Hello,

We need a remote-control humanoid toy robot for children from five up, 100,000 a year. It should look like an armoured figure and be able to march, glide and turn on the spot, with a lit face and sounds. Its arms should swing as it marches. Children will also pose the head and arms by hand, and a pose has to hold while the robot moves.

It plays indoors on smooth, hard floors, and should glide at 0.13 m/s or faster. It must stay upright on the level. Children will hold it back by the feet, force an arm while it runs (allow 20 N at the hand) and lean on it (allow 50 N down one leg). None of that may break it.

With feet together and arms down it may be 340 mm high, 260 mm wide and 110 mm deep, and weigh up to 700 g.

It has to obey our present infrared handset, which sends on 38 kHz, and charge within three hours from the 5 V Micro-USB lead in the box. The safety file for our range covers a rechargeable supply of 3.7 V and an average of 4 W in play, so please stay within that. One charge should give 15 minutes of play. EN 71-1 and EN 62115 apply. A parent must be able to change the battery with a screwdriver, without losing the screw.

The maker is a plastics moulder with hand-assembly benches. Its moulds should open in a straight line, with a side core only where there is no other way. The benches have screwdrivers, small hand presses, soldering irons and cement.

Please send us a complete design that we can take to tooling.

Kind regards

**Design reasoning**

**Two feet that never leave the floor**

The gait decides everything else. If motors at the hips lift a foot, the whole weight must stand over the other one. With the legs 82 mm apart, each sole begins 11 mm from the middle, so the body would have to lean sideways at every step, which takes another driven joint. I put a driven wheel under each heel instead and leave both feet down. Two reversible motors then do it all. Together they glide, against each other they turn, and pulsed in turn they push one foot ahead of the other.

I allow 600 g, or 5.9 N. The wheels stand 20.5 mm behind the hip line and the toe rollers 40.5 mm ahead of it. With the mass over the hips, the toes carry 5.9 x 20.5/61 = 2 N and each wheel about 2 N. A turn skids the toes sideways. At a friction of 0.8 that takes 2 x 0.8 x 61 = 98 N mm, or 1 N at wheels 96 mm apart. The tyres can pass 1.6 N each.

I estimate 0.5 N to push one leg through its stride. As that is less than the 1 N that turns the robot, one wheel alone makes a step. Hard rollers at a friction of 0.3 would skid at 0.4 N, and the robot would swing round instead, so the rollers get soft tyres too. The heel roller rides 0.8 mm clear and leaves the load to the wheel.

**The drive in the shin**

A 130-size motor gives 0.7 mN m at its best point. A 10:28 crown stage and three 10:32 spur stages make 92 to 1. At 62 % that is 0.7 x 92 x 0.62 = 40 mN m, or 3.1 N at a 26 mm wheel. At 115 rpm the wheel runs π x 26 x 115/60 = 157 mm/s. A worm would need fewer gears, but it wastes more of a small battery.

If a child holds both wheels, each motor gives about 1.7 mN m at half of the board's current limit, or 1.7 x 92 x 0.62 = 97 mN m through its train. A slip clutch inside the last gear lets go at an estimated 70. Four spring arms ride 0.3 mm out of their notches. The last gear is 4 mm wide, and its teeth then see about 6 x 8.4 x 1.05/(4 x 0.8²) = 21 MPa, a third of acetal's yield of about 65. The clutch depends on its grease: dry, it would grip too hard and the motor would stall.

**A body that stays upright on loose legs**

The hips and knees have no motors, so the linkage must hold the torso up. Inside each thigh, a link of the same 47 mm length makes a parallelogram that keeps the sole level with the torso. That still lets the body swing forward over both feet at once. A rocker between the two hip hubs stops this, since one leg can only go back as the other comes forward. Prongs on the hubs end the stride at 15 degrees each way, which moves each foot 47 x sin 15 = 12 mm.

The link pivots lie 15 mm behind hip and knee. About 0.1 mm of play at each end lets the torso nod 0.8 degrees, and the play of hip and knee adds to that.

One 6 x 110 mm steel axle crosses both hips. With 50 N on one foot and a lever of 38 mm from the frame's boss to the wheel, it sees 1900/21.2 = 90 MPa, well within C45, which yields above 300. The frame that holds it is glass-filled PA6 for stiffness. The hubs and the rocker slide, so they are acetal.

**Arms that swing, and can be forced**

A rod runs from a pin ahead of each hip to a crank pin behind the shoulder axis, so the arm goes back as the leg on its side comes forward. Levers of 13 and 10 mm turn the 15 degrees of the hip into about 20 at the arm.

A rigid joint would not survive the brief. The 20 N at the hand, 120 mm from the shoulder, would put 240 N into the rod, which buckles near 59 N. So the shoulder covers hold the crank only through a squeezed O-ring. It should slip near 0.2 N m, or 20 N in the rod. The arm's weight needs under 0.04 N m, so poses should hold. The same kind of ring brakes the arm's spread (60 degrees) and the elbow (65 degrees). A foam washer brakes the neck, which turns 45 degrees each way.

**Where each shell splits**

At this volume every plastic piece we make is injection moulded. The shells have walls of about 1.8 mm and a degree of draft. They are ABS, which takes a gloss and can be cemented. I split each limb so that its pivots lie along the pull or in the seam. The torso parts front from back, and the hip hubs and cranks are laid into half bearings. Thighs, shins and upper arms part left from right, so the bosses of knee and elbow are drawn straight. Shoulder covers and forearms part front from back. Only the fingers and the hip frame still need side cores.

The visor, waist lens, receiver window and light pipe are PC, the gears and wheels acetal, and the tyres TPE.

**Cell, boards and wires**

Fifteen minutes at 4 W is 1 Wh. A 300 mAh lithium pouch at 3.7 V holds 1.1 Wh and is 6 mm thick. Three AAA cells would give the voltage too, but they are 10.5 mm thick. As the hip frame fills the room ahead of the battery bay, the back would have to bulge 4.5 mm more.

The main board stands behind the chest, with the chest button's switch and a 38 kHz receiver behind a 5 mm light guide. Receiver, LEDs and circuits aren't in the model yet, and must be drawn before tooling. The board is to limit both motors together to 1.9 A, and a resettable fuse in each motor lead opens on a lasting stall. The motors are locked while the charging lead is in. Each motor's two wires run in a groove under the hip hub, close to the axis, with a loop at hip and knee. The main board's plugs differ in size or poles, except those of the two lamps, which are alike.

**Putting it together and opening it again**

Drives are greased and closed first, then the legs are built round them. Both legs slide onto the hip axle, and the rocker drops over their balls. The chest takes its trims, board and pelvis cover, then the cranks, legs and head. The cranks slide 3.6 mm outward into the rods' eyes, the leads are plugged in and the back closes with six screws. Then the arms close round the cranks, and the cell and its cover go in last.

A parent reaches the cell by one captive screw. The back lifts off on looped leads. The price of all this is 62 screws, a lot for hand benches.

**Check against the brief**

- Size: met, at 300 x 228 x 97 mm of 340 x 260 x 110.
- Mass under 700 g: estimated at 600 g, to be weighed.
- Glide at 0.13 m/s: 0.16 by calculation at 3.7 V. At 3.3 V the motor loses 1400 of 10600 rpm, which leaves 0.136, so it has to be measured on a low cell.
- March, turn and stay upright: to be tested. The step relies on floor friction, and moves are only timed, as there is no sensor in the legs.
- Arm swing and held poses: to be tested. The slip torque of the rings is an estimate, and a raised arm also pulls on the feet through its rod, with up to 0.04 x 1.3/(2 x 0.047) = 0.55 N. With the step's 0.5 N that can exceed the 1 N that turns the robot, so the arms must become lighter.
- 20 N at the hand: the rod is protected. The stops of shoulder and elbow take up to 2.4 N m. Their stress is still to be worked out, and then tested.
- 50 N down one leg: the hip axle holds. The 2 mm wheel axle overhangs its case by 4.4 mm and takes 33 N, so 33 x 4.4/0.785 = 185 MPa. It is the weak spot: weight on the heel can bring 50 N and 280 MPa, and soft C10C yields near 180. It must become drawn C45, and the gear case and shells are to be tested with it.
- Held feet: the clutch is to be tested, as its slip torque will scatter.
- 3.7 V: met, as one lithium cell's nominal voltage.
- 4 W average: motors 3.0, sound about 0.5 and lamps 0.1 make 3.6 W, to be tested. A stall draws more for a few seconds.
- 15 minutes: 1.11 Wh at 4 W gives 16.7 minutes from a new cell, a thin margin, to be tested. Once a tenth of the capacity is lost, it is gone, so a larger cell is needed.
- Charging in three hours: 300 mAh at 150 mA takes 2 hours plus the tail, to be tested.
- Micro-USB lead: met by the socket chosen.
- Handset: the receiver suits 38 kHz. The controller's program for the handset's keys is still to be written and tested.
- Lit face and sounds: an LED is planned behind the visor, and a 36 mm speaker stands in the back. Brightness and loudness are to be tested.
- Battery change by screwdriver, with the screw kept: met, as its 2.6 mm thread can't slip through the cover's 2.2 mm hole.
- EN 71-1 and EN 62115: to be tested.
- Straight-opening moulds: met, with side cores on two pieces, for holes across the pull.
- Hand benches: met. All joints are screwed, pressed, soldered, cemented or tied.

design.py (build123d, millimetres) builds the pieces and their assembly, and ends with product, the parts list, where each made piece names the folder of its shop programs. Its other words: bodies: what moves as one, the first standing still; joins: how the copies of a body hold; joints: a tree, each at 0 in the pose drawn; holds_by: the pair that keeps a setting, or hand, or load; stops: copies that meet at the end of a range; rolls: how it runs on the floor; cables: drawn only; order: each copy with the way it comes from, and how far; show: about six seconds of the product at work; along: threaded on before the wire is fixed; in_place: wound, tied or threaded where it sits; yearly: how many are made in a year; spec: the ratings, loads, sizes and flows of such a product; aside: pushed off its place meanwhile; tools: tool points with their payload. Part 1 of 3:

FILE: design.py
"""An infrared-controlled toy robot with a gearmotor in each foot."""

import functools
import math
from bisect import bisect
from itertools import accumulate

from build123d import *

# The robot faces -y, and its left side is +x. Handed pieces are drawn for the left side.
# The infrared handset is a controller in a case of its own, and is left out
# A shell's corners are (a, b, depth): a and b lie in its parting plane, (x, z) for shells that part front from back
# and (y, z) for those that part left from right, and depth is the height over that plane.
# A third number in a flat outline is the radius of that corner. Rows of a loft are (z, from, to, depth, fullness).

FRONT, BACK, OUT, IN, UP, DOWN = (0, -1, 0), (0, 1, 0), (1, 0, 0), (-1, 0, 0), (0, 0, 1), (0, 0, -1)
CUT = Mode.SUBTRACT
WALL, PLAY = 1.8, 0.2
DRAFT, EASE, BORE_DRAFT = 1.0, 0.7, 0.55  # degrees on walls, on bosses and ribs, and in bearings
RAISED, SUNK, LINE = 0.6, 0.5, 0.8  # panels and panel lines
EDGE = 1.0  # radius on the armour's edges


def flipped(points):
    return [(-p[0], *p[1:]) for p in points[::-1]]


def whole(points):
    """A symmetric outline or set of corners from its half."""
    return [*points, *(p for p in flipped(points) if p[0])]


def paired(shapes):
    return [*shapes, *(flipped(s) for s in shapes)]


def turned(a, b, degrees):
    c, s = math.cos(math.radians(degrees)), math.sin(math.radians(degrees))
    return a * c - b * s, a * s + b * c


def box(a0, a1, b0, b1, r=0):
    return [(a0, b0, r), (a1, b0, r), (a1, b1, r), (a0, b1, r)]


# Axes
NECK_Z, NECK_TURN = 256.5, 45
SHOULDER_X, SHOULDER_Z, SPREAD = 71, 230, 16  # the drum's centre; the arms hang 16 degrees outward
ARM_RAISE, ELBOW_BEND = 60, 65  # until the drum's fin meets the cover's roof, and the forearm the upper arm
ELBOW_Z = -37  # along the arm, from the drum's centre
LEG_X, HIP_Z, KNEE_Z, STRIDE = 41, 148, 101, 15
LINK_Y, LINK_DROP = 15, 4  # the knee link's pivots lie behind and below hip and knee
# O-rings, squeezed 25 % into their gap, hold each arm joint with 0.2 N m against 0.03 of weight; a foam washer holds the neck
RING_BORE, RING_CORD, RING_GAP, RING_SEAT_D = 8, 2, 1.5, 11.2
THRUST, RELIEF, FOAM_T = 0.05, 0.3, 2  # gaps at the face that a ring presses the arm against, and on the ring's own side

# Tapping screws: 2.6 x 8 in the shells, 2.2 x 6.5 on boards and gear cases; pilots 0.8 d
BOSS_D, PILOT_D, PILOT_DEEP, SPIGOT_D, SPIGOT = 5.2, 2.1, 12, 4.2, 1.2
WELL_BOSS_D, WELL_D, WELL_FLOOR, CLEAR_D = 8.0, 5.4, 2.6, 2.9
POST_D, POST_PILOT_D, POST_DEEP, POST_CLEAR_D = 4.6, 1.75, 9, 2.4
PEG_D = 2.4  # the trims' pegs, cemented in holes 0.1 larger
KEEPER, KEEPER_PILOT_D = (2.3, 6, 8), 1.9  # washer-head screws keep the rocker and the rods on their pins: thread, length and washer
CAPTIVE = (2.6, 10, 1.8, 4.8)  # the battery cover's screw, and the waist that keeps it in the cover
HEAD_SCREWS = [(7, 292.6), (0, 261)]
CHEST_SCREWS = whole([(42.5, 246.8), (46, 201)])
PELVIS_SCREWS = [(0, 166.5), (0, 134.6)]  # the lower one lies under the battery cover
PAULDRON_SCREWS = [(0, 0), (-10.2, 21.8)]
UPPER_ARM_SCREWS = [(0, ELBOW_Z), (0, -12)]
FOREARM_SCREWS = [(-3, -100.5), (0, -57)]
SHIELD_SCREWS = [(20.4, -61)]
THIGH_SCREWS = [(-14, 107), (3, 123), (-17, 143)]
SHIN_SCREWS = [(-38.5, 15.5), (40.5, 22.4), (-7, 81.5), (0, KNEE_Z)]

# Head
FACE_ROWS = [(255, -18.6, 18.6, 24, 2.6), (262, -20.4, 20.4, 25.5, 2.6), (270, -20.8, 20.8, 25.5, 2.6), (280, -19.8, 19.8, 25, 2.6), (287, -18, 18, 23.5, 2.6), (292, -16.2, 16.2, 21, 2.6), (296.5, -13.2, 13.2, 16, 2.5), (299, -8, 8, 9, 2.3), (300, -3.6, 3.6, 3.6, 2)]
NAPE_ROWS = [(*row[:3], depth, row[4]) for row, depth in zip(FACE_ROWS, (19, 21, 22, 22, 20.7, 18.3, 14, 8, 3))]
BROW_ROWS = [(278, -22, 22, 28.5, 2.5), (285, -20.6, 20.6, 28, 2.5), (290, -18.8, 18.8, 25, 2.5), (294, -16.6, 16.6, 21.3, 2.5), (298, -12.5, 12.5, 15.5, 2.5)]
BROW = [(0, 285.4), (9, 284.6), (19.6, 281.6), (19.2, 288.6), (16, 290.5), (12.6, 296.2), (0, 296.8)]
CREST = box(-6, 6, 286.2, 296.2)
NAPE_BAND = [(13.5, 258.5), (13.5, 284), (10.5, 296), (0, 297.6)]
CHIN_Z = NECK_Z + 0.4
VISOR = [(0, 271.9), (3.5, 271.9), (4.1, 270.1), (16.3, 271.4), (16.3, 281.2), (8, 283.5), (0, 284.3)]
VISOR_FOOT, VISOR_PEGS = 12, [(0, 267.6), (0, 287.6)]
SNOUT = [(3.2, 271.6, 26.3), (2.8, 269.3, 28), (3.2, 258, 30), (5.2, 257.8, 26), (4.4, 269, 26.4)]
MUZZLE = [(5, 268, 26.2), (7.6, 265, 25.8), (7.6, 260.4, 25.4), (5, 258.6, 25.4), (4.5, 265.5, 28), (6, 264, 27.6), (6, 261, 27.6), (4.5, 259.8, 28)]
CHEEK, GILLS = box(11.3, 17.4, 258.4, 269.6), [box(12.6, 16.4, 259.6 + 2 * k, 260.6 + 2 * k) for k in range(5)]
EAR_Z = 275.5
EAR = [(0, 15), (8, 15), (8, 23.6, 1.2), (4.4, 24.4), (3.9, 25), (0, 25.2)]  # radius and x
NECK_D, NECK_BORE, NECK_FLANGE_D, NECK_LUG = 20, 15.5, 25, (2, 14.5)
HEAD_LAMP = (EAR_Z, 7)  # height of the visor's LED, and depth of its board

# Chest and back
CHEST_SEAM = [(50.8, 243, 0), (52.5, 215, 0), (52, 193, 0)]
BREAST = [*CHEST_SEAM, (38, 181, 0), (47.5, 242, 15), (43, 233, 22.5), (12, 232, 27), (13, 221, 40), (14, 212, 43.5), (35, 213, 38), (16, 188, 36), (39, 195, 22), (42, 191, 12)]
PROW = [(45, 234, 22.8), (45, 232.5, 23.5), (12, 232, 31), (13, 222, 42), (14, 214.4, 45), (18, 214.8, 42), (12, 235.5, 23.5)]
BELLY = [(45.5, 185.5, 0), (35, 175, 0), (13, 160, 0), (45, 199, 0), (42, 186, 12), (30, 191, 28.5), (14, 181.5, 35), (14, 173, 32.6), (11, 162, 27), (32, 175, 18), (14, 194, 35), (41, 199, 17)]
WAIST = [(34.8, 179, 0), (34.8, 165, 0), (26, 161, 0), (30.4, 178, 16.5), (30.4, 166, 15), (13.5, 173, 29.5), (13, 162, 24)]  # the way from chest to pelvis
FLANK_SEAM = [(54.2, 196, 0), (54, 190, 0), (48.5, 182, 0), (53, 214, 0), (40, 214, 0), (40, 192, 0)]
FLANK = [*FLANK_SEAM, (48.5, 183, 7), (53, 191, 9), (53, 197, 11), (43, 203, 25), (41, 198, 23), (51, 213, 11)]
YOKE = [(19, 255.5, 0), (50, 251.5, 0), (51, 235, 0), (17, 222, 0), (47, 222, 0), (49.5, 251, 9), (47, 244, 16.5), (42, 235, 24.3), (19, 235, 24.3), (19.5, 254, 11), (19, 247, 19), (41, 247, 19), (42, 224, 24.3), (18, 224, 24.3)]
NECK = [(18.4, NECK_Z, 0), (20, 226, 0), (17.5, NECK_Z - 0.2, 10), (10, NECK_Z - 0.3, 17), (10, 228, 17.3), (19, 228, 10)]
THROAT = [(7, 247, 19.8), (7, 239, 22.5), (23.5, 250.5, 8.8), (10, 250.5, 17.8), (24.5, 238, 14.4), (8, 227, 25), (24.5, 227, 14.4)]
CHEST_CORE = [(45, 249.5, 0), (45, 192, 0), (43, 246, 12), (43, 194, 10), (14, 247, 15), (14, 194, 30), (14, 226, 26)]
CHEST_SLOT, CHEST_SLATS = [(12.2, 221), (13.6, 216), (0, 216), (0, 221)], (217.5, 219.5)
THROAT_LINE = [(8, 253.5), (5, 245)]
CHEST_LINES = [[(45, 217), (38.5, 208.5)], [(47.5, 213), (41.5, 205.8)], [(2, 174), (14, 173), (38, 183.8)], [(20, 185), (30, 190.3), (35, 186.6)], [(31, 248.4), (42.8, 247.4), (44, 238)]]
RIVETS = [(11.6, 176.8, 3), (39.5, 187.5, 2.6)]
SENSOR_Z, SENSOR_D, SENSOR_SEAT, PINHOLE = 178.7, 5, 31.2, (-13.5, 178.7)
BUTTON = [(6.6, 212.6, 1), (-6.6, 212.6, 1), (-4.5, 195.3, 1), (4.5, 195.3, 1)]
BUTTON_Z, BUTTON_SEAT, BUTTON_TRAVEL, BUTTON_PLAY = 204, 35, 0.3, 0.4  # the play keeps the switch open whatever the tolerances
BUTTON_FACE = [(9, 215, 45.6), (8, 200, 43.6), (7, 193, 39.8)]
SHOULDER_BOSS = [(0, 46), (15, 46), (14.4, 54, 1), (0, 54.6)]  # radius and x
COLLAR = [[(22.3, 256.4, 3), (29.3, 255.6, 3), (22.4, 256.2, 11.5), (28.8, 255.5, 12.5), (19.2, 246, 20.5), (27.8, 246, 21), (22.3, 249, 22), (25.3, 249, 22)],
          [(19.6, 249.5, 19), (28, 249.5, 19.5), (15, 242.5, 20), (24.8, 234.6, 26), (17, 234.2, 27), (22, 247.5, 22.8), (25.5, 247.5, 22.8), (18, 241, 25.5), (23, 237, 28)],
          [(15.4, 242.3, 21), (24.4, 234.8, 26), (4.7, 235, 27), (5.5, 231, 33), (9.7, 229.3, 34.4), (17, 240, 26), (22.3, 236.4, 28.4), (7.3, 234.3, 32.5), (10, 231.5, 35)]]
COLLAR_PEGS = [(24.4, 245), (21.4, 237.6)]
VENT = [(30.8, 246.2), (39, 245.6), (40.6, 235.8), (27.6, 235.8)]
VENT_SLATS, VENT_PEGS = (239.2, 242.6), [(31.6, 238), (37.4, 238)]
CHEST_PLATE = [(8.6, 210, 44.2), (30, 210.6, 40.2), (33, 201.3, 33.5), (17, 190, 37.6), (7.4, 196.3, 40), (18.3, 205.5, 44.8), (29, 209, 40.8), (17, 192, 39.2)]
CHEST_PLATE_PEGS = [(13, 201), (25, 203)]
BACK_SEAM = [(19, 255.5), (50, 251.5), *(p[:2] for p in CHEST_SEAM), (45.5, 185.5), (34.5, 174.5)]
BACK_ROWS = [(170, -46, 46, 22, 3), (180, -50, 50, 27.5, 3), (192, -55, 55, 33, 3), (208, -57, 57, 37, 3), (226, -57, 57, 37.3, 3), (242, -56, 56, 33.5, 3), (251, -55, 55, 28, 3), (258, -54, 54, 19, 3)]
BACK_FLANK = [*FLANK_SEAM, (48.5, 183, 7), (53, 191, 10), (52.5, 199, 19), (44, 207, 31.5), (40.5, 203, 31), (42, 190, 21), (51, 213, 21)]
BLADE = [(17, 240), (25, 250), (47, 248.5), (49, 214), (39, 205), (35, 205), (14, 215), (12.5, 229)]
SPINE = [(6.5, 238), (5, 212), (0, 212), (0, 238)]
BLADE_LINES = [[(27, 246), (20.5, 239), (26, 226)], [(33, 209), (17, 217)], [(3.4, 236.5), (1.2, 215)], [(23, 200.6), (31.4, 196.6)]]
BACK_LINES = [[(13.2, 211.6), (9.8, 204.8)], [(18, 209.6), (11.5, 199.4)], [(34, 190.6), (22, 190.6), (18, 188)]]  # each runs on across the spine
BACK_PAD, NAPE_SLOT = [(21, 203), (34, 197), (33, 194.5), (20, 200.3)], box(-10.5, 10.5, 246, 248.6, 1)
SOUND_SLOTS = [box(8.4, 10.2, 226, 232, 0.8), box(9.4, 11.2, 216.2, 222.2, 0.8), box(2, 7.8, 207.7, 209.5, 0.8)]
SPEAKER_Z, SPEAKER_SEAT, CLAMP_SCREWS = 220, 30, [(18.8, -13.6), (-18.8, 13.6)]

# Pelvis
BELT_SEAM = [(36.6, 177, 0), (37.4, 164, 0), (27, 158, 0)]
BELT = [*BELT_SEAM, (8, 158, 0), (8, 164, 0), (33.5, 175.5, 20), (34, 162.6, 19), (15, 166.5, 30), (15, 159.5, 30), (8, 163.5, 30), (26, 158.5, 23)]
HIPS_SEAM = [(28.4, 164, 0), (28.4, 134, 0), (20, 129.5, 0)]
HIPS = [*HIPS_SEAM, (28, 164, 18), (28, 138, 16), (22, 164, 25.3), (22, 141, 25), (15, 164, 28.5), (12, 134, 28), (18, 131, 19)]
CROTCH_SEAM = [(20.3, 140, 0), (18.3, 121.5, 0)]
CROTCH = [*CROTCH_SEAM, (17.8, 122, 13), (12, 123, 24), (8, 133, 29.6), (14, 139, 27), (19.5, 139, 18)]
BEZEL, BEZEL_SEAT = [(12.5, 169), (18, 161), (6, 133.5)], 30.8
BEZEL_CREST = [(10.8, 167.4, 3), (16, 160.6, 3.5), (11.5, 160, 7), (13, 155, 7), (4.8, 137.5, 6), (5.2, 134.4, 3)]
BEZEL_NOTCH, BEZEL_PEGS = [(7.5, 166.6), (5.5, 160.8), (0, 160.8), (0, 166.6)], [(10, 163), (-10, 163)]
LENS, LENS_DEPTH, LENS_PITCH = [(0, 139.8), (3.8, 139.8), (10.8, 155.2), (8.4, 158), (0, 155.4)], 6.6, 2.4
LENS_FLANGE = (1.2, 1)  # width and thickness; the bezel traps it on the pelvis
BELT_PANEL, GROIN_RIB = [(20, 166), (30, 171.4), (30, 166.6), (24, 163.5), (20, 163.5)], [(10.5, 127), (14.5, 127), (17.5, 150), (15, 150)]
CROTCH_SLOT, PELVIS_RIVET = box(-5.5, 5.5, 125.4, 131.4), (22.8, 144, 3)
CHEVRONS = [[(-4.2, z + 0.9), (0, z), (4.2, z + 0.9)] for z in (126.9, 129)]
WAIST_LAMP = (149.5, 20.6)  # height of the lens's LED, and depth of its board
SEAT_Y = 20.6  # the flat seat of the battery cover
RUMP = [[(36.4, 178, 0), *BELT_SEAM[1:], (35.5, 177.6, 19), (36, 165, 19), (33, 177.5, 24), (27, 158.6, 24)], [*HIPS_SEAM, (27.9, 162, 24), (27.9, 136, 24), (19, 130.5, 24)], [*CROTCH_SEAM, (17.6, 122.2, 24), (19.6, 139, 24)]]
COVER = [(33, 176.6, 0), (33.6, 165, 0), (26, 142, 0), (8, 130.4, 0), (28, 174.6, 4), (10, 175, 7.5), (23, 161, 8.8), (20.6, 139.6, 8.6), (5, 133.4, 6), (0, 160, 9.6), (0, 139.6, 9.4)]
COVER_NOTCH, COVER_LINE = [(11, 178), (3.8, 163.3), (0, 163.3), (0, 178)], [(27, 158), (3, 135.5)]
COVER_SCREW, COVER_TONGUE, COVER_WALL, CELL_PAD = (0, 127), box(14, 22, 175, 178.4), 1.5, (16, 10, 2.5)
CELL, CELL_Z, BAY_SOCKET = (31.5, 20, 6), 149.6, (17, 167)  # 602030 pouch, and the socket that it plugs into through a window of the seat
BACK_WAIST, USB_Z = [(34.2, 182), (34.2, 165), (24, 159)], CROTCH_SEAM[1][1] + 0.2
USB, USB_EAR = (7.5, 2.5, 5.6), (6, 2.4, 1)  # Micro-USB B shell, and its ears' reach, height and thickness

# Shoulder cover, about the drum's centre
PAULDRON = [(-15.8, -10.5, 3), (-16, 12, 40), (-13, 29.3, 2.2), (-5.5, 26, 3), (-3, 23.9, 1), (13, 24, 21), (22.8, 8.3, 2.2), (13.2, 0.5, 0.6), (18.8, -2.8, 1.4), (17.8, -9.8, 2.2), (8.8, -17, 3), (-8, -17.2, 3)]
PAULDRON_DEPTH = 19
DRUM_R, DRUM_HALF, DRUM_TOP, DRUM_RIBS = 21, 15.8, 9.8, (-5.5, 5.5)
PAULDRON_ROOM = [(-20, -11.6), (-14, -11.6), (-14, 11.8, 38), (-11.6, 27.2, 0.6), (-6.4, 24.4), (-3.6, 22), (10.5, 22.2, 19), (16.4, 14.9), (26, 22.4), (26, -25), (-20, -25)]  # open below and outward
DISC = [(0, 20.6), (7.6, 20.6), (7.9, DRUM_HALF), (9.1, DRUM_HALF), (9.2, 18), (12, 18), (12, 19.5), (9.9, 19.6), (9.2, 22.4, 1.6), (0, 22.4)]  # radius and depth
KEYHOLE = [(-4.6, 12.3), (-6.3, 16.2), (-8.4, 17), (-10.2, 15.6), (-10.2, 13.6), (-8.4, 10)]
PAULDRON_LINES = [[(-12.8, 0.8), (-14.6, 0.8)], [(-12.8, -1.2), (-14.6, -1.2)], [(13, 3), (19.6, 8.6), *(turned(21.4, 0, angle) for angle in range(36, 101, 8)), (-6, 22.4)]]
DIMPLES = [(-11.4, -8.3, 2.6), (-4, -13.7, 2.6), (5.4, -13.2, 2.6), (13.2, -7.4, 3.4)]
ARM_STOP, PAULDRON_TIE = box(-14.6, -10.5, -11.2, -9.4), [(-9.4, 23.4), (-8, 26.2)]

# Upper arm, forearm and shield, in the arm's own frame
DRUM_INNER = [(DRUM_HALF, DRUM_TOP, 0), (DRUM_HALF, -21, 0), (15.6, 6, 7), (15.6, 0, 10.3), (15.5, -14.7, 15.3), (15.6, -19.4, 8)]
FIN = [(15.6, -11.5, 0), (15.6, -21.4, 0), (15, -14.2, 24.7), (15, -18.3, 24), (15.2, -20.4, 17)]
BICEP_ROWS = [(-39, -13.2, 13.2, 15.2, 2.8), (-24, -14, 14, 15.6, 2.8), (-16, -14.2, 14.2, 14.8, 2.8), (-10, -13.6, 13.6, 12.4, 2.8)]
BICEP_END = [(-17, -22), (-8.5, -34), (0, -36), (17, -36), (17, -45), (-17, -45)]
BICEP_FLATS, BICEP_RIBS = [box(-16, -7, -27, -22.6)], [box(5, 16, z, z + 1) for z in (-34.4, -32, -29.6, -27.2, -24.8)]
FORK_R, FORK_X, TONGUE_R, TONGUE = 8, {IN: 17.5, OUT: 18.2}, 9.4, {IN: 7.5, OUT: 9.5}
TONGUE_POCKETS = [box(a, a + 5.4, *z, 0.6) for a in (-5.2, 1.8) for z in ((-35.4, -31.6), (-43, -37))]
FOREARM_ROWS = [(-101, -12, 8, 14, 2.8), (-92, -13.2, 10, 15.5, 2.8), (-80, -13.9, 12, 17, 2.8), (-60, -14, 14, 17.5, 2.8), (-50, -14.8, 15, 17, 2.8), (-34, -14, 14.6, 14, 2.8)]
FOREARM_TOP, WRIST_Z = {FRONT: -45.6, BACK: -36.05}, -99
FOREARM_GROOVE, SHIELD_PEG = box(-4.6, 14, -89.4, -86.8), (0, -68)
HAND = [(-9.6, -94, 0), (6.4, -94, 0), (-11.3, -107.5, 0), (-6, -113, 0), (-0.4, -119, 0), (2.9, -116, 0), (-7.5, -95, 11), (5.6, -95, 12.2), (-8.5, -107, 12.4), (-4.5, -112, 13.4), (-0.7, -118, 13.4), (2.4, -115.5, 13.4)]
THUMB = [(-5, -100, 13), (2.5, -101.5, 13), (-16, -110, 13), (-13.5, -115, 13), (-4, -111.5, 13), (-2, -103, 15.5), (-14, -110, 16), (-12.3, -113.2, 16), (-4.5, -109, 15.8)]
PALM_FLOOR = [(-8, -101, 0), (-9.3, -106.6, 0), (-5.9, -110, 0), (-5.1, -101, 0)]
PALM_ROOM = {FRONT: [*PALM_FLOOR, (-6.2, -102, 12.6), (-8.6, -106.6, 12.8), (-6.2, -109.4, 12.8)], BACK: [*PALM_FLOOR, (-6, -101.4, 9), (-7.2, -106.6, 10), (-6, -108, 10)]}
THUMB_DEPTH, THUMB_FREE = 11.6, [(-10.6, -98), (-11.7, -107.6), (-6.2, -113.3), (-3, -116.8), (-20, -120), (-20, -98)]
FINGERS = [(2, -106), (-0.8, -117.6), (-7, -123), (-20, -120.7), (-19, -107.6), (-15.8, -107.6), (-15.4, -117.4), (-8.4, -119), (-4.4, -115), (-3.6, -106)]
FINGER_WIDE, PALM = 5.3, [(-17, -112), (-17, -119), (-7, -120.5), (-3.6, -116), (-8, -114)]
FINGER_ROOT = [(2, -106), (-1.2, -119.2), (-8, -119.2), (-4.4, -115), (-3.6, -106)]  # their pocket in the hand
FINGER_PEG, FINGER_PEG_LONG = (-1.4, -110), 4.5  # each half of the hand has a peg that enters the fingers' flank
SHIELD = [(27.4, -46, 0), (25.8, -62, 0), (22.3, -80, 0), (12, -80, 0), (12, -46, 0), (27, -45, 12), (25.4, -62, 12), (21.8, -80, 12), (22.8, -34, 15), (17.5, -40, 17), (20, -56, 24), (18, -69, 26), (16, -79.5, 24), (10.4, -79.5, 24.8), (10.4, -52, 25.6)]
SHIELD_TIP = [(23, -74, 0), (18.2, -94, 0), (13, -108, 0), (9, -114, 0), (3.5, -115.5, 0), (11.9, -74, 0), (22.6, -74.5, 11.6), (17.6, -94, 11), (12.5, -108, 10), (8, -114, 12), (3.8, -115, 12.5), (16.8, -74.5, 24.6), (12.3, -74.5, 24.8)]
SHIELD_RIB = [(27.7, -49, 0), (26.4, -62, 0), (24.4, -72.5, 0), (22, -49, 0), (22, -72.5, 0), (27.5, -49.2, 3), (26.2, -62, 3), (24.3, -72.3, 3), (22.2, -49.2, 3), (22.2, -72.3, 3)]
BAND = [(-17.7, -59, 0), (-16.9, -81.4, 0), (17, -80.4, 0), (17, -46.4, 0), (-17.2, -59, 13), (-16.5, -81, 13), (-12.5, -57, 20), (-12.5, -80.4, 19.5), (11, -52.4, 25), (11, -80, 24), (14, -46.6, 19)]
BAND_PAD, BAND_PEG = [(-19.8, -64, 0), (-19, -76.5, 0), (-16, -63, 0), (-16, -77.5, 0), (-19.4, -64.6, 8.5), (-18.7, -76, 8.5), (-16.4, -64, 10), (-16.4, -77, 10)], (-17, -70)
BAND_PANEL = [(-11, -66.2), (8, -56.4), (7.4, -72.8), (-9.5, -73.2)]
SHIELD_VENT = [(15.9, -49.6), (17.9, -54.2), (18.2, -68.3), (13.5, -76.4), (11.8, -69.3), (12.4, -55.7)]
SHIELD_LOUVRES = [[(12.9, z - 2.6), (17.1, z + 2.6)] for z in (-56.4, -60.4, -64.4, -68.4)]
SHIELD_LINES = [[(20.4, -41.6), (23.2, -51.2), (23.3, -56.4)], [(17.4, -88.2), (10.8, -100.8)]]
SHIELD_HEADS = [(15.8, -80.6), (-6.3, -69)]  # moulded screw heads
SHIELD_ROOM = [(6, -78.2), (16, -78.2), (16, -51), (11.2, -52.2), (6, -55.8)]
SHIELD_NOTCH = [(7, -46.3), (12, -32), (0, -32), (0, -46.5)]

# Thigh and shin, about the leg's own seam
THIGH_ROWS = [(91, -19.5, 17, 15.6, 3), (101, -21.2, 19.5, 16.7, 3), (110, -23.5, 21.5, 18.8, 3), (119, -26.5, 23, 20.6, 2.8), (131, -27.7, 24.7, 21.5, 2.7), (144, -26, 23, 19.8, 2.6), (153, -21, 18, 15.6, 2.5), (159, -13.5, 10.5, 10, 2.3), (161.6, -5.5, 2.5, 3.5, 2)]
THIGH_END = [(-25, 95.5), (-5, 93.4), (5.5, 94.6), (9, 103), (26, 111), (26, 85), (-25, 85)]
GROIN_X, GROIN_Z, KNEE_X = 11.6, 129, 17.6
HIP_WINDOW, KNEE_SLOT, LINK_HALF = box(8.6, 30, 135, 157), box(8.6, 30, 90, 116), 4
THIGH_LINES = [[(-26, 111.4), (-11, 110.6)], *([(11, z), (27, z)] for z in (120, 129)), [(12, 111.4), (27, 111.4)]]
THIGH_DIMPLES = [(-3, 134, 5), (-8.5, 127, 4.4), (-13, 120, 3.6)]
ACCENT_Y, ACCENT_T = -1.5, 1.5
ACCENTS = {"upper": [(6.5, 157.2), (16, 152.4), (14.6, 146.8), (6, 151)], "lower": [(5.8, 148.8), (13, 143.5), (11.6, 139.5), (5, 143)]}
ACCENT_PEGS = {"upper": whole([(10, 152)]), "lower": whole([(8, 144)])}
SOLE_Z, SHIN_TOP = 3, 101.5
SOLE = [(-45, -2, 0), (-43, 20, 0), (46, 20, 0), (47.9, -2, 0), (-44.6, -1.5, 18), (9, -1.5, 29.7), (47.4, -1.5, 20.2), (-42.4, 19, 17.2), (9, 19, 28.8), (45.5, 18, 19.5), (-40, 22, 14), (8, 22, 25)]
INSTEP = [(-50.2, -3, 0), (-45.2, 30.5, 0), (-22, 38.5, 0), (10, 38.5, 0), (10, -3, 0), (-49.6, -2.5, 14), (-44.6, 30, 12.5), (-21, 37.5, 13.2), (-43, -2.5, 18), (-10, 16, 23.5), (-8, 34, 19), (9, 16, 23.5), (9, 36, 19)]
ANKLE = [(-16.3, 54, 0), (-22.9, 37, 0), (-22, 15, 0), (41, 15, 0), (37, 29, 0), (32.5, 42, 0), (31.5, 56, 0), (-15.7, 53.5, 12.5), (-21.8, 37, 14), (-8, 56, 18.5), (-10, 25, 22.6), (12, 56, 20.5), (12, 16, 25), (31, 55, 13), (36, 28, 15.5), (40, 16, 16)]
SHANK = [(-15.6, 46, 0), (-21, 84, 0), (-21, 106, 0), (18, 106, 0), (28, 72, 0), (28, 46, 0), (-15.2, 46.5, 7), (-20.5, 84, 7), (-8, 47, 17.2), (-9, 84, 19.3), (0, 105, 20), (-10, 105, 19), (15, 105, 17), (25, 48, 14), (10, 48, 19.8), (10, 80, 20.6)]
GUARD = [(-26.2, 107, 0), (-23.5, 82.5, 0), (11, 107, 0), (11, 78, 0), (-7, 76, 0), (-24.8, 106.5, 16), (-22.5, 82.8, 15.5), (-9, 106.5, 21.2), (-16, 80, 19.5), (-7, 69, 22.5), (7, 106.5, 21.2), (15, 88, 20)]
CALF_ROWS = [(48, -14, 34.5, 22.6, 3), (58, -16, 36, 24.4, 3), (72, -16, 35.5, 25, 3), (84, -14, 31.5, 24.2, 3), (92, -10, 26, 22.4, 3), (99, -6, 20, 19.6, 3)]
CALF = [(19, 96), (-8, 69, 3), (-7, 53, 2.4), (-3, 50.8, 2.4), (13, 54.8), (42, 54), (42, 96)]
CALF_POCKET = [(-2, 57), (-2, 67), (7, 59.5)]
ANKLE_FIN = [(14, 56, 21.5), (18, 56, 20.5), (-10, 24, 23), (6, 22, 29.2), (17, 12.5, 29.2), (23, 12.5, 27.5), (8, 26, 29.6), (15.5, 53, 23), (26, 22, 21)]
HEEL = [(46.8, 9, 0), (45.6, 26.5, 0), (42, 28, 0), (26, 28, 0), (26, 9, 0), (46.2, 9.5, 19), (45.2, 26, 17), (41, 27.5, 17), (27, 10, 23), (27, 24, 20)]
HEEL_LUG = [(44.4, 25, 18), (43, 31.5, 16.5), (38, 33, 16.5), (27, 32, 18.5), (26, 29, 21), (39, 26, 20)]
HEEL_ROOM = [(43.4, 22, 0), (41.6, 30, 0), (37.8, 31.2, 0), (32, 31, 0), (32, 22, 0), (43, 22.4, 15), (41.3, 29.7, 14.4), (32.4, 30.6, 15.2), (32.4, 22.4, 16)]
HEEL_DISC = (27.5, 18.5, 9)
ANKLE_ROOM_TOP = 51.5
SHIN_ROOM, LINK_SLOT = box(-6, 28, 46, 60), box(11, 32, 91.8, 104)
EAR_WEB, EAR_RELIEF = box(-15, -6, 98, 104), box(6, 9.1, 99.5, 104)
KNEE_EAR = [(0, 18), (9, 18), (9, 20.8, 0.8), (5.5, 22.3, 4), (0, 22.4)]  # radius and depth
KNEE_RING = (3.2, 4.2)  # radii of the groove on the outer ear
ROLLER_D, ROLLER_HALF, ROLLER_PIN, ROLLERS = 11, 3.5, 20, [(-40.5, 5.5), (39.6, 6.3)]  # the heel roller rides 0.8 clear, so that the tyre carries
# The rollers have soft tyres: it takes 1 N at a drive wheel to skid the toes sideways and 0.5 N to stride, so one wheel alone makes a step
ROLLER_RIM_D, ROLLER_WIDE, ROLLER_RIDGE = 8.2, 6, (0.5, 1.6)

# Walking linkage in the torso
HIP_AXLE, AXLE_BOSS_D = (6, 110), 11.4  # one steel axle through the frame, both hubs and a boss in each thigh's outer half carries the legs' sideways bending
HUB_D, HUB_COLLAR_D, HUB_BORE, HUB_CORE_D, HUB_KEY = 15, 16.8, 6.15, 9, (14.8, 10.6)  # the key's diameter and flats
HUB_X = (10, 12, 16, 26.3, LEG_X - GROIN_X, 39)  # inner end, levers from and to, collar's end, shoulder, key's end
HUB_SCREW_Z, HUB_GROOVE = 5.3, (2.8, 5.7)  # the motor's wires are laid into an open groove under the hub: its width, and its floor below the axis
HIP_LEVER, ARM_LEVER, LEVER_TILT, ROD_PIN_D, ROD_EYE_D, ROD_X = 13, 10, 17, 4.6, 8, (19.8, 22.8)
HIP_PIN, ARM_PIN = turned(-HIP_LEVER, 0, -LEVER_TILT), turned(ARM_LEVER, 0, -LEVER_TILT)
ROD_RUN = (ARM_PIN[0] - HIP_PIN[0], SHOULDER_Z + ARM_PIN[1] - HIP_Z - HIP_PIN[1])
BALL_X, BALL_Z, BALL_D, BALL_NECK = (HUB_X[1] + HUB_X[2]) / 2, 11, 8, 6.4
ROCKER_Z, ROCKER_T, ROCKER_PIN_D, ROCKER_SLOT, ROCKER_RIM = 8.7, 3.6, 6.4, (11.4, 17.2), 2.8  # its closed slots keep the legs on the axle
LINK_PIN_D, LINK_PLAY, LINK_EYE_D, LINK_THICK, KNEE_PIN = 5, 0.1, 9.4, 3.6, (5, 20)  # the upper pin is moulded, the lower one is steel; their play lets the torso pitch 0.8 degrees
KNEE_CORE_D, KNEE_CORE_DEEP = 2.6, 14  # the steel pin's bosses are cored out beyond its ends
SHAFT_RIBS = ((3.4, 1), (1.6, 4))  # half sizes, in y and z, of the cross shaft's two ribs
FRAME, FRAME_HALF = [(-7, -6, 2), (12, -8.8, 2), (18.6, -8.8, 1), (18.6, 4, 1), (7, 8), (-7, 8, 1)], 1.3
PRONG, PRONG_END = [(5, 0), (16.4, 0), (16.4, 2.6), (5, 5.6)], 20  # two prongs of each hub end the stride on the cross shaft
CRANK_D, CRANK_JOURNAL_D, CRANK_FLANGE_D, CRANK_NECK_D, CRANK_HEAD_D, CRANK_RIB_X = 10, 13, 17, 10, 15, (23.5, 25.3)
CRANK_X = (17, 19.5, 50.2, 52.2, 55, 58.5, 60.3)  # lever from and to, flange from and to, journal's end, head from and to
CRANK_SHIFT = 3.6  # the crank is pushed so far inward while the legs go in, and then slid out into the rod's eye

# Foot drive: 10 : 28 crown, then 10 : 32 three times, 92 to 1; 115 rpm and 0.16 m/s at the wheel
MODULE, PINION_TEETH, CROWN_TEETH, GEAR_TEETH, SHIFT, BACKLASH = 0.5, 10, 28, 32, 0.3, 0.08
PRESSURE = math.radians(20)
CENTRES = MODULE * (PINION_TEETH + GEAR_TEETH) / 2
GEAR_FACE, GEAR_STEP, GEAR_Z, PIN_D, GEAR_PIN = 2.2, 2.7, -1.6, 2, 16  # GEAR_Z: the first spur gear's underside
OUTPUT_FACE, OUTPUT_Z, ROOT_R = 4, GEAR_Z + 2 * GEAR_STEP, 0.15
# Slip clutch in the output gear: four spring arms ride out of their greased notches at 0.07 N m
CLUTCH_ARM, CLUTCH_T, CLUTCH_SPOKE, CLUTCH_GAP, CLUTCH_BARREL_D = (4.55, 5.45), 2.8, 2, 1.2, 3.8  # the arms' radii
CLUTCH_ROOM_R, CLUTCH_NOTCHES, CLUTCH_NOSE = 5.6, 10, [(5.3, -1), (5.9, -0.1), (5.9, 0.1), (5.3, 1)]
GATE_ROOM_D, GATE_ROOM_DEEP = 4.4, 0.6  # a recess in the lid clears the gate's vestige on the clutch hub's end; the output gear bears on its rim
CASE_R, CASE_WALL, CASE_DEPTH, PIN_CAP = 10.1, 1.4, {DOWN: 6.4, UP: 9.8}, 1
MOTOR_S, MOTOR_D, MOTOR_FLATS, MOTOR_LONG, MOTOR_BOSS_D = 45.7, 20.1, 15.1, 25, 6.1  # 130 can
MOTOR_CAP, MOTOR_BOSS_H, MOTOR_SHAFT, MOTOR_TAB = 5, 1.6, 9, (6.6, 3)
CROWN_R, CROWN_Z, PINION_LONG = (6.9, 8.1), (-4.8, -3.2, -2.25), 6  # the crown's underside, roots and tips
CASE_SCREWS = [(s, way * w) for s, w in ((1.5 * CENTRES, 12.5), (41.8, 9.4)) for way in (1, -1)]
CASE_LUGS, CASE_LUG_D, CASE_LUG_Z, CASE_TAB = (2 * CENTRES, 56), 5, {DOWN: 11.5, UP: 12.8}, 1.6
CRADLE_DEPTH, CASE_END_PLAY = MOTOR_FLATS / 2 + CASE_WALL + 0.1, 0.1  # the shin's four bosses reach the case's faces round its lugs, and hold it sideways
WHEEL_D, RIM_D, WHEEL_WIDE, WHEEL_Y, CASE_X, CASE_TILT = 26, 21.6, 6, 20.5, -7, 82
WHEEL_Z, AXLE_LONG = CASE_DEPTH[UP] + PIN_CAP + 0.4, 24  # along the axle, from the case's parting
RIM_RIDGE, RIM_KEYS, RIM_KEY_W, STRETCH = (0.7, 2), 8, 1.4, 0.97  # a ridge (height, width) keeps the tyre on the rim, and keys drive it; tyres are moulded 3 % small

# Boards
MAIN_BOARD, BOARD_Z, BOARD_SEAT, BOARD_T = box(-19, 19, -25, 25, 2), 199, 23, 1.6
BOARD_SCREWS = whole([(15, 20.5), (15, -11)])
LAMP_BOARD, LAMP_SCREWS = box(-11, 11, -11.4, 4.6, 1), whole([(7.8, -8.3)])  # about the LED
LAMP_PADS, WIRE_D = (1.8, -7.5), 1.0  # thin-walled wire, 24 AWG to cell and motors
BAY_BOARD, BAY_SCREWS, BAY_PADS, BAY_TIE = box(-11.4, 11.4, -13, 3.8, 1), whole([(8.4, 0)]), (2.8, -5.4), -9.6  # about its socket
TIE, TIE_HEAD, TIE_HOLES, TIE_HOLE_D, TIE_S = (2.5, 1), (4.6, 3.4), whole([(3.4, -3.8)]), 2.8, 63  # cable ties, through the lamp boards and round the gear cases
SWITCH_HIGH, RECEIVER_HIGH, LED_HIGH = 9.5, 4, 0.8  # 6 x 6 tactile switch, infrared receiver and charging lamp, over the board
JST = {"XH": (2.5, 4.9, 5.75, 7, 9.8), "PH": (2, 3.9, 4.5, 6, 8), "ZH": (1.5, 3, 3.5, 4.5, 5.6)}  # pitch; a socket's length beyond its pins, width and height; height with its plug
# Sockets on the back of the main board: what each serves, its series, poles and place. Only the two lamps' plugs are alike.
SOCKETS = {"cell": ("XH", 3, (12.5, 10)), "charge": ("XH", 2, (12.5, -21)), "left motor": ("PH", 2, (14, -4.5)), "right motor": ("PH", 3, (-13.4, -4.5)),
           "speaker": ("ZH", 2, (-15.5, 2)), "visor lamp": ("ZH", 3, (9.2, 22.4)), "waist lamp": ("ZH", 3, (-7.5, -22))}
SPEAKER_D, SPEAKER_H, SPEAKER_RIM, SPEAKER_GASKET, SPEAKER_TRAY, SPEAKER_FLOOR, SPEAKER_CUP = 36, 5.5, 2.4, 0.7, 3, 29, 16
SPEAKER_TAGS = (SPEAKER_FLOOR + SPEAKER_CUP) / 4


# ---------------------------------------------------------------- shapes that the mouldings are built from

def spot(pull, a, b, depth=0.0):
    """The point (a, b) of the parting plane, depth along the pull."""
    across = (0, a, b) if pull[0] else (a, 0, b) if pull[1] else (a, b, 0)
    return Vector(across) + Vector(pull) * depth


def stroke(points, width=LINE):
    """The outline of a line of that width through the points."""
    p = [Vector(*q) for q in points]
    sides = [(b - a).normalized().cross(Vector(UP)) for a, b in zip(p, p[1:])]
    mitres = [(a + b) * (width / 2 / (1 + a.dot(b))) for a, b in zip([sides[0], *sides], [*sides, sides[-1]])]
    return [(v.X, v.Y) for v in [*(q + m for q, m in zip(p, mitres)), *[q - m for q, m in zip(p, mitres)][::-1]]]


def contour(outline, pull, depth, inset=0.0):
    """An outline as a wire at that depth, moved inward by inset."""
    p = [Vector(*q[:2]) for q in outline]
    hand = math.copysign(1, sum(a.cross(b).Z for a, b in zip(p, p[1:] + p[:1])))
    corners, edges = [], []
    for i, q in enumerate(p):
        a, b = (q - p[i - 1]).normalized(), (p[(i + 1) % len(p)] - q).normalized()
        q = q + Vector(UP).cross(a + b) * (hand * inset / (1 + a.dot(b)))
        if len(outline[i]) > 2 and outline[i][2]:
            r, half = max(outline[i][2] - inset * hand * math.copysign(1, a.cross(b).Z), 0.2), math.acos(a.dot(b)) / 2
            path = [q - a * r * math.tan(half), q + (b - a).normalized() * r * (1 / math.cos(half) - 1), q + b * r * math.tan(half)]
        else:
            path = [q]
        corners.append([spot(pull, v.X, v.Y, depth) for v in path])
    for here, there in zip(corners, corners[1:] + corners[:1]):
        edges += [Edge.make_three_point_arc(*here)] if len(here) == 3 else []
        edges.append(Edge.make_line(here[-1], there[0]))
    return Wire(edges)


def slab(outline, pull, *levels):
    """A ruled solid through an outline at levels (depth, inset)."""
    return Solid.make_loft([contour(outline, pull, *level) for level in levels], ruled=True)


def prism(outline, pull, start, end, draft=0.0, inset=0.0):
    """An outline drawn from depth start to depth end, narrowing by the draft on its way."""
    if draft:
        return slab(outline, pull, (start, inset), (end, inset + abs(end - start) * math.tan(math.radians(draft))))
    return Solid.extrude(Face(contour(outline, pull, start, inset)), Vector(pull) * (end - start))


def post(at, pull, start, end, d, draft=0.0, lead=0.0):
    """A round post or hole of diameter d at depth start, narrowing by the draft toward end, with a lead-in chamfer there."""
    plane, high = Plane(spot(pull, *at, start), z_dir=Vector(pull) * (end - start)), abs(end - start)
    tip = d / 2 - high * math.tan(math.radians(draft))
    solid = Solid.make_cone(d / 2, tip, high, plane) if draft else Solid.make_cylinder(d / 2, high, plane)
    return solid.chamfer(lead, None, solid.edges().sort_by(plane.location.z_axis)[-1:]) if lead else solid


def lathed(profile, at=(0, 0), pull=UP):
    """A turned shape from (radius, depth) or (radius, depth, corner radius) about the pull through at."""
    face = Face(contour(profile, BACK, 0))
    return Plane(spot(pull, *at), z_dir=pull) * Solid.revolve(face, 360, Axis.Z)


@functools.cache
def facets(corners, pull):
    """The planes (normal, distance) round these corners; what would lie under the outline leans out to the parting by the draft."""
    points, up = [spot(pull, *c) for c in corners], Vector(pull)
    lean, rim = math.sin(math.radians(DRAFT)), []
    for run in (sorted(corners), sorted(corners, key=lambda c: (-c[0], -c[1], c[2]))):
        chain = []
        for c in run:
            if chain and chain[-1][:2] == c[:2]:
                continue
            while len(chain) > 1 and (chain[-1][0] - chain[-2][0]) * (c[1] - chain[-2][1]) - (chain[-1][1] - chain[-2][1]) * (c[0] - chain[-2][0]) < 1e-9:
                chain.pop()
            chain.append(c)
        rim += chain[:-1]
    planes = []
    for a, b in zip(rim, rim[1:] + rim[:1]):
        outward, edge = spot(pull, b[1] - a[1], a[0] - b[0]).normalized(), (spot(pull, *b) - spot(pull, *a)).normalized()
        rise = (up - edge * edge.dot(up)).normalized()
        normal = outward * math.sqrt(1 - (lean / rise.dot(up)) ** 2) + rise * (lean / rise.dot(up))
        planes.append((normal, normal.dot(spot(pull, *a))))
    for face in ConvexPolyhedron([*points, *(spot(pull, a, b, -1) for a, b, _ in rim)], mode=Mode.PRIVATE).faces().sort_by(SortBy.AREA, reverse=True):
        normal = face.normal_at()
        if normal.dot(up) > 2 * lean and all(normal.dot(n) < 0.9988 for n, _ in planes):
            planes.append((normal, normal.dot(face.center())))
    return planes

def block(corners, pull, inset=0.0, r=EDGE):
    """A faceted block of armour that stands on the parting plane: with its edges rounded by r, or with its faces moved in by inset."""
    r = 0 if inset else r
    planes = [*((n, d - inset - r) for n, d in facets(tuple(corners), pull)), (-Vector(pull), 1 + inset / 4)]
    faces = []
    for normal, distance in planes:
        frame = Plane(normal * distance, z_dir=normal)
        ring = [tuple(frame.origin + frame.x_dir * a + frame.y_dir * b) for a, b in ((-999, -999), (999, -999), (999, 999), (-999, 999))]
        for (x, y, z), limit in ((tuple(n), d) for n, d in planes if n is not normal):
            over, kept = [p[0] * x + p[1] * y + p[2] * z - limit for p in ring], []
            for p, q, s, t in zip(ring, ring[1:] + ring[:1], over, over[1:] + over[:1]):
                kept += [p] if s < 1e-8 else []
                kept += [tuple(u + (v - u) * s / (s - t) for u, v in zip(p, q))] if s * t < 0 and min(abs(s), abs(t)) > 1e-8 else []
            ring = kept
        faces += [Face(Wire.make_polygon(ring))] if len(ring) > 2 else []
    solid = Solid(Shell(faces))
    return solid.offset_3d([], r, 1e-6) if r else solid


def arch(row, pull, lean):
    """One section of a lofted half shell: a superellipse that leans in from the parting by the draft."""
    z, a0, a1, depth, power = row
    middle, half, lean = (a0 + a1) / 2, (a1 - a0) / 2, min(lean * depth, 0.3 * (a1 - a0))
    turns = [k * math.pi / 200 for k in range(201)]
    rise = [abs(math.sin(t)) ** (2 / power) if 0 < k < 200 else 0 for k, t in enumerate(turns)]
    fine = [(middle + (half - lean * h) * math.copysign(abs(math.cos(t)) ** (2 / power), math.cos(t)), (depth + 0.5) * h - 0.5) for t, h in zip(turns, rise)]
    run = [0, *accumulate(math.dist(p, q) for p, q in zip(fine, fine[1:]))]
    spots = [(bisect(run, s := run[-1] * k / 12) - 1, s) for k in range(1, 12)]
    points = [fine[0], *([u + (v - u) * (s - run[i]) / (run[i + 1] - run[i]) for u, v in zip(fine[i], fine[i + 1])] for i, s in spots), fine[-1]]
    ways = [spot(pull, -lean, 0, way * depth).normalized() * (run[-1] / 12) for way in (1, -1)]
    curve = Edge.make_spline([spot(pull, a, z, h) for a, h in points], ways, parameters=list(range(13)), scale=False)
    return Wire([curve, Edge.make_line(spot(pull, a0, z, -0.5), spot(pull, a1, z, -0.5))])


def evened(rows, count=14):
    """Rows at even steps, on curves that pass through the given ones and never overshoot them."""
    steps = [math.hypot(b[0] - a[0], max(abs(v - u) for u, v in zip(a[1:4], b[1:4]))) for a, b in zip(rows, rows[1:])]
    rates = [[(v - u) / h for u, v in zip(a, b)] for a, b, h in zip(rows, rows[1:], steps)]
    slopes = [rates[0], *([2 * p * q / (p + q) if p * q > 0 else 0 for p, q in zip(a, b)] for a, b in zip(rates, rates[1:])), rates[-1]]
    out = []
    for i in range(count):
        s, k = i * sum(steps) / (count - 1), 0
        while k < len(steps) - 1 and s > steps[k]:
            s, k = s - steps[k], k + 1
        t, h = s / steps[k], steps[k]
        out.append([(1 + 2 * t) * (1 - t) ** 2 * a + t * (1 - t) ** 2 * h * p + t * t * (3 - 2 * t) * b + t * t * (t - 1) * h * q for a, b, p, q in zip(rows[k], rows[k + 1], slopes[k], slopes[k + 1])])
    return out


def lofted(rows, pull, inset=0.0):
    """A smooth half body through rows that rise along z, its skin moved in by inset."""
    rows, wires = evened(rows), []
    for k, (z, a0, a1, depth, power) in enumerate(rows):
        a, b = rows[max(k - 1, 0)], rows[min(k + 1, len(rows) - 1)]
        growth = [way * (b[i] - a[i]) / (b[0] - a[0]) for i, way in ((1, -1), (2, 1), (3, 1))]
        mean = sum(growth) / 3
        lift = inset * mean / math.hypot(1, mean)
        shift = [inset * math.hypot(1, g) - lift * g for g in growth]
        lean = math.tan(math.radians(1.5 * DRAFT)) * min(math.hypot(1, max(map(abs, growth[:2]))), 4)
        wires.append(arch((z + lift, a0 + shift[0], a1 - shift[1], depth - shift[2], power), pull, lean))
    return Solid.make_loft(wires)


def common(a, b):
    return list(a.intersect(b).solids())


def raised(outlines, pull, skin):
    """Panels: what the outlines cut from the skin, grown by the panel's height."""
    return [s for o in outlines for s in common(prism(o, pull, -0.3, 70), skin)]


def sunk(outlines, pull, *skins, start=0.5, draft=0.0):
    """Recesses and panel lines: what lies over the skin, shrunk by their depth. An outline of (a, b, diameter) is round."""
    tools = [post(o[:2], pull, start, 70, o[2]) if isinstance(o, tuple) else prism(o, pull, start, 70, -draft) for o in outlines]
    return [s for tool in tools for s in tool.cut(*skins).solids()]


def behind(pull, depth=0.0):
    """All that lies behind the parting plane."""
    return prism(box(-400, 400, -400, 400), pull, depth, depth - 80)


def fused(shapes):
    first, *rest = shapes
    return first.fuse(*rest) if rest else first


def under(z, pull):
    """What a half shell loses below a level face; the face rises by the draft."""
    slope = math.tan(math.radians(DRAFT))
    return slab(box(-99, 99, z - 30, z), pull, (-5, 5 * slope), (45, -45 * slope))


def over(z, pull):
    return under(-z, pull).mirror(Plane.XY)


def boss_d(d, depth):
    """A drafted boss's diameter so far from its tip."""
    return d + 2 * depth * math.tan(math.radians(EASE))


def rib(outline, pull, start=-2.0, end=50.0):
    return prism(outline, pull, start, end, -EASE)


def pillar(at, pull, start, d, bore=0.0, deep=POST_DEEP):
    """A boss that stands from the wall down to depth start, with a blind bore."""
    solid = post(at, pull, start, 50, d, -EASE)
    return solid.cut(post(at, pull, start - 1, start + deep, boss_d(bore, 1), EASE)) if bore else solid


def pilot_bosses(screws, pull):
    return [pillar(at, pull, -2, BOSS_D, boss_d(PILOT_D, 2), PILOT_DEEP + 2) for at in screws]


def spigots(screws, pull):
    """The pilot bosses' tips, which centre the other half."""
    bore, r = PILOT_D / 2, SPIGOT_D / 2
    return [lathed([(bore, 0), (bore + 0.1, -SPIGOT), (r - 0.3, -SPIGOT), (r, 0.3 - SPIGOT), (r, 0)], at, pull) for at in screws]


def well_bosses(screws, pull):
    return [pillar(at, pull, -2, WELL_BOSS_D) for at in screws]


def wells(screws, pull):
    """Socket for the other half's spigot, clearance hole, and the well that the screw's head lies in."""
    socket, clear = SPIGOT_D / 2 + 0.1, CLEAR_D / 2
    steps = [(0, -1), (socket, -1), (socket, SPIGOT + 0.1), (clear, SPIGOT + 0.1), (clear, WELL_FLOOR), (WELL_D / 2, WELL_FLOOR), (boss_d(WELL_D, 45) / 2, 45 + WELL_FLOOR), (0, 45 + WELL_FLOOR)]
    return [lathed(steps, at, pull) for at in screws]


def bosses(screws, pull, driven_from):
    return (well_bosses if pull == driven_from else pilot_bosses)(screws, pull)


def pegs(places, pull, start, end):
    return [post(at, pull, start, end, PEG_D, lead=0.3) for at in places]


def peg_holes(places, pull):
    return [post(at, pull, 1, 60, PEG_D + 0.1) for at in places]


def depth_at(shape, at, pull):
    """How high a shape stands over a point of its parting plane."""
    return max(p.dot(Vector(pull)) for p, _ in shape.find_intersection_points(Axis(spot(pull, *at), pull)))


def with_pegs(skin, places, pull):
    """What is cut from a trim that lies on the skin, so that its pegs remain."""
    return skin.cut(*(post(at, pull, 60, depth_at(skin, at, pull) - WALL - 1.5, PEG_D, lead=0.3) for at in places))


def mirrored(part):
    with BuildPart() as other:
        add(part)
        mirror(about=Plane.YZ, mode=Mode.REPLACE)
    return other.part


# ---------------------------------------------------------------- head

NECK_DECK = NECK_Z - WALL - 0.72 * FOAM_T  # top of the flange that squeezes the foam washer against the torso's deck


def head_half(pull, rows, inside, panels, hollows=()):
    """What both halves have: skull, ears, and the flanged neck that turns in the torso."""
    flange, neck = NECK_FLANGE_D / 2, NECK_D / 2
    ears = [lathed([(0, 10), (EAR[1][0] - WALL, 10), (EAR[1][0] - WALL, EAR[2][1] - 1.4), (0, EAR[2][1] - 0.8)], (0, EAR_Z), side) for side in (OUT, IN)]
    with BuildPart() as half:
        add([lofted(rows, pull), *panels, *(lathed(EAR, (0, EAR_Z), side) for side in (OUT, IN))])
        add([under(CHIN_Z, pull), over(rows[-1][0] - 0.02, pull)], mode=CUT)
        add(lathed([(0, NECK_DECK - 2.6), (flange, NECK_DECK - 1.8), (flange, NECK_DECK - 0.1), (neck, NECK_DECK + 0.1), (neck, NECK_Z + 0.1), (neck + 2, NECK_Z + 0.25), (neck + 2, CHIN_Z + 1), (0, CHIN_Z + 1)]))
        room = lofted(rows, pull, WALL).fuse(*ears, *hollows).cut(under(CHIN_Z + WALL, pull), over(rows[-1][0] - WALL - 0.4, pull))
        add([room.cut(*inside), post((0, 0), UP, NECK_DECK - 4, CHIN_Z + WALL + 0.35, NECK_BORE).cut(*inside), behind(pull)], mode=CUT)
    return half.part


def make_head_front():
    lamp = [(x, HEAD_LAMP[0] + z) for x, z in LAMP_SCREWS]
    inside = [*pilot_bosses(HEAD_SCREWS, FRONT), *(pillar(at, FRONT, HEAD_LAMP[1], POST_D, POST_PILOT_D) for at in lamp), *(pillar(at, FRONT, VISOR_FOOT + 1.2, PEG_D + 1.2) for at in VISOR_PEGS),
              prism(whole(VISOR), FRONT, VISOR_FOOT + 1.2, 32, -EASE, -1.3), rib(box(-1.2, 1.2, VISOR[-1][1], VISOR_PEGS[1][1]), FRONT, VISOR_FOOT + 1.2)]
    panels = [*common(prism(whole(BROW), FRONT, -0.3, 32, EASE), lofted(BROW_ROWS, FRONT)), *raised([CREST], FRONT, lofted(BROW_ROWS, FRONT, -RAISED)),
              *raised(paired([CHEEK]), FRONT, lofted(FACE_ROWS, FRONT, -RAISED)), *(block(whole(corners), FRONT, r=0.5).cut(behind(FRONT, 18)) for corners in (SNOUT, MUZZLE))]
    with BuildPart() as head:
        add(head_half(FRONT, FACE_ROWS, inside, panels, [block(whole(MUZZLE), FRONT, 1.5)]))
        add([prism(whole(VISOR), FRONT, -1, 32, EASE, -0.3), *sunk(paired(GILLS), FRONT, lofted(FACE_ROWS, FRONT, 0.2))], mode=CUT)
        add([prism(box(-NECK_LUG[0], NECK_LUG[0], NECK_DECK - 1.7, NECK_DECK - 0.2), FRONT, NECK_D / 2, NECK_LUG[1]),  # the lug that ends the head's turn
             *spigots(HEAD_SCREWS, FRONT), *pegs(VISOR_PEGS, FRONT, VISOR_FOOT + 1.2, VISOR_FOOT - 1)])
    return head.part


def make_head_back():
    with BuildPart() as head:
        add(head_half(BACK, NAPE_ROWS, well_bosses(HEAD_SCREWS, BACK), raised([whole(NAPE_BAND)], BACK, lofted(NAPE_ROWS, BACK, -SUNK))))
        add(wells(HEAD_SCREWS, BACK), mode=CUT)
    return head.part


def make_visor():
    with BuildPart() as visor:
        add(common(prism(whole(VISOR), FRONT, VISOR_FOOT, 32, EASE, 0.05), lofted(FACE_ROWS, FRONT, 0.9)))
        add([prism(box(-2.8, 2.8, *sorted((z + 2.4 * way, z - 4.6 * way)), 1), FRONT, VISOR_FOOT, VISOR_FOOT + 1.2) for (_, z), way in zip(VISOR_PEGS, (-1, 1))])
        add(common(prism(whole(VISOR), FRONT, VISOR_FOOT - 1, 32, EASE, 1.25), lofted(FACE_ROWS, FRONT, 2.2)), mode=CUT)
        add(peg_holes(VISOR_PEGS, FRONT), mode=CUT)
    return visor.part


# ---------------------------------------------------------------- torso

def shoulder_bosses(inset=0.0):
    profile = [(max(r - inset, 0), x - inset, *rest[: not inset]) for r, x, *rest in SHOULDER_BOSS]
    return [lathed(profile, (0, SHOULDER_Z), side) for side in (OUT, IN)]


def shoulder_ribs(pull):
    """The inner bearings of the shoulder cranks."""
    return [rib(o, pull) for o in paired([box(*CRANK_RIB_X, SHOULDER_Z - 9, SHOULDER_Z + 9)])]


def torso_bearings():
    crank = [post((0, SHOULDER_Z), side, *span, d + PLAY) for side in (OUT, IN) for *span, d in ((20, 32, CRANK_D), (45, 60, CRANK_JOURNAL_D))]
    return [*crank, post((0, 0), UP, NECK_Z - 4, NECK_Z + 2, NECK_D + PLAY)]


def hip_bearings():
    return post((0, HIP_Z), OUT, -32, 32, HUB_D + PLAY)


def usb_cradle(pull):
    return [rib(o, pull) for o in paired([box(USB[0] / 2 + 0.6, USB[0] / 2 + 1.8, USB_Z, USB_Z + USB[2])])]


def usb_pocket(pull):
    reach, high, thick = USB_EAR
    return [prism(box(-x, x, *span), pull, -1, USB[1] / 2 + 0.1) for x, span in ((USB[0] / 2 + 0.1, (USB_Z - 1, USB_Z + 3)), (reach + 0.2, (USB_Z + high - 0.1, USB_Z + high + thick + 0.1)))]


@functools.cache
def chest_skin(inset=0.0):
    blocks = [*map(whole, (BREAST, PROW, BELLY, NECK, THROAT)), *paired([FLANK, YOKE]), *[whole(CHEST_CORE)] * (inset == WALL)]
    return fused([block(corners, FRONT, inset) for corners in blocks] + shoulder_bosses(inset))


@functools.cache
def pelvis_skin(inset=0.0):
    seat = prism(whole(BEZEL), FRONT, -1.5, BEZEL_SEAT - inset, DRAFT, inset - 0.9)
    return fused([block(corners, FRONT, inset) for corners in (whole(HIPS), whole(CROTCH), *paired([BELT]))] + [seat])


def make_chest():
    board = [pillar((x, BOARD_Z + z), FRONT, BOARD_SEAT, POST_D, POST_PILOT_D) for x, z in BOARD_SCREWS]
    stop_x = turned(NECK_LUG[0], -NECK_LUG[1], NECK_TURN)[0]
    stops = [rib(o, FRONT, 7.6) for o in paired([box(stop_x, stop_x + 1.6, NECK_Z - 5, NECK_Z)])]
    inside = [*pilot_bosses(CHEST_SCREWS, FRONT), *board, *shoulder_ribs(FRONT), *stops, prism(BUTTON, FRONT, BUTTON_SEAT + BUTTON_PLAY, 50, -DRAFT, -1.7),
              pillar((0, SENSOR_Z), FRONT, SENSOR_SEAT, SENSOR_D + 3), pillar(PINHOLE, FRONT, SENSOR_SEAT - 1, 4)]
    with BuildPart() as chest:
        add(chest_skin())
        add(sunk([whole(CHEST_SLOT[:2])], FRONT, chest_skin(0.8), *(prism(box(-15, 15, z - 0.4, z + 0.4), FRONT, 0, 80) for z in CHEST_SLATS)), mode=CUT)
        add(sunk([*paired([stroke(line) for line in CHEST_LINES]), stroke(whole(THROAT_LINE)), *whole(RIVETS)], FRONT, chest_skin(SUNK)), mode=CUT)
        add(chest_skin(WALL).fuse(block(whole(WAIST), FRONT, r=0)).cut(*inside), mode=CUT)
        add(pelvis_skin(-0.1), mode=CUT)
        add([behind(FRONT), *torso_bearings()], mode=CUT)
        add([prism(BUTTON, FRONT, BUTTON_SEAT - 1, 50, EASE, -PLAY - 0.1), post((0, SENSOR_Z), FRONT, 20, 50, SENSOR_D + 0.1), post(PINHOLE, FRONT, 20, 50, 1.5),
             *peg_holes(whole(COLLAR_PEGS + VENT_PEGS + CHEST_PLATE_PEGS), FRONT)], mode=CUT)
        add(spigots(CHEST_SCREWS, FRONT))
    return chest.part


def make_pelvis():
    lamp = [pillar((x, WAIST_LAMP[0] + z), FRONT, WAIST_LAMP[1], POST_D, POST_PILOT_D) for x, z in LAMP_SCREWS]
    with BuildPart() as pelvis:
        add(pelvis_skin())
        add(raised(paired([GROIN_RIB]), FRONT, pelvis_skin(-RAISED)))
        add(sunk([*paired([BELT_PANEL]), CROTCH_SLOT, *whole([PELVIS_RIVET])], FRONT, pelvis_skin(SUNK), *(prism(stroke(line, 1), FRONT, 0, 80) for line in CHEVRONS)), mode=CUT)
        add(pelvis_skin(WALL).fuse(block(whole(WAIST), FRONT, r=0)).cut(*pilot_bosses(PELVIS_SCREWS, FRONT), *lamp, *usb_cradle(FRONT)), mode=CUT)
        add([behind(FRONT), hip_bearings(), *usb_pocket(FRONT)], mode=CUT)
        add([post((0, WAIST_LAMP[0]), FRONT, 20, 40, 8), *peg_holes(BEZEL_PEGS, FRONT)], mode=CUT)
        add(spigots(PELVIS_SCREWS, FRONT))
    return pelvis.part
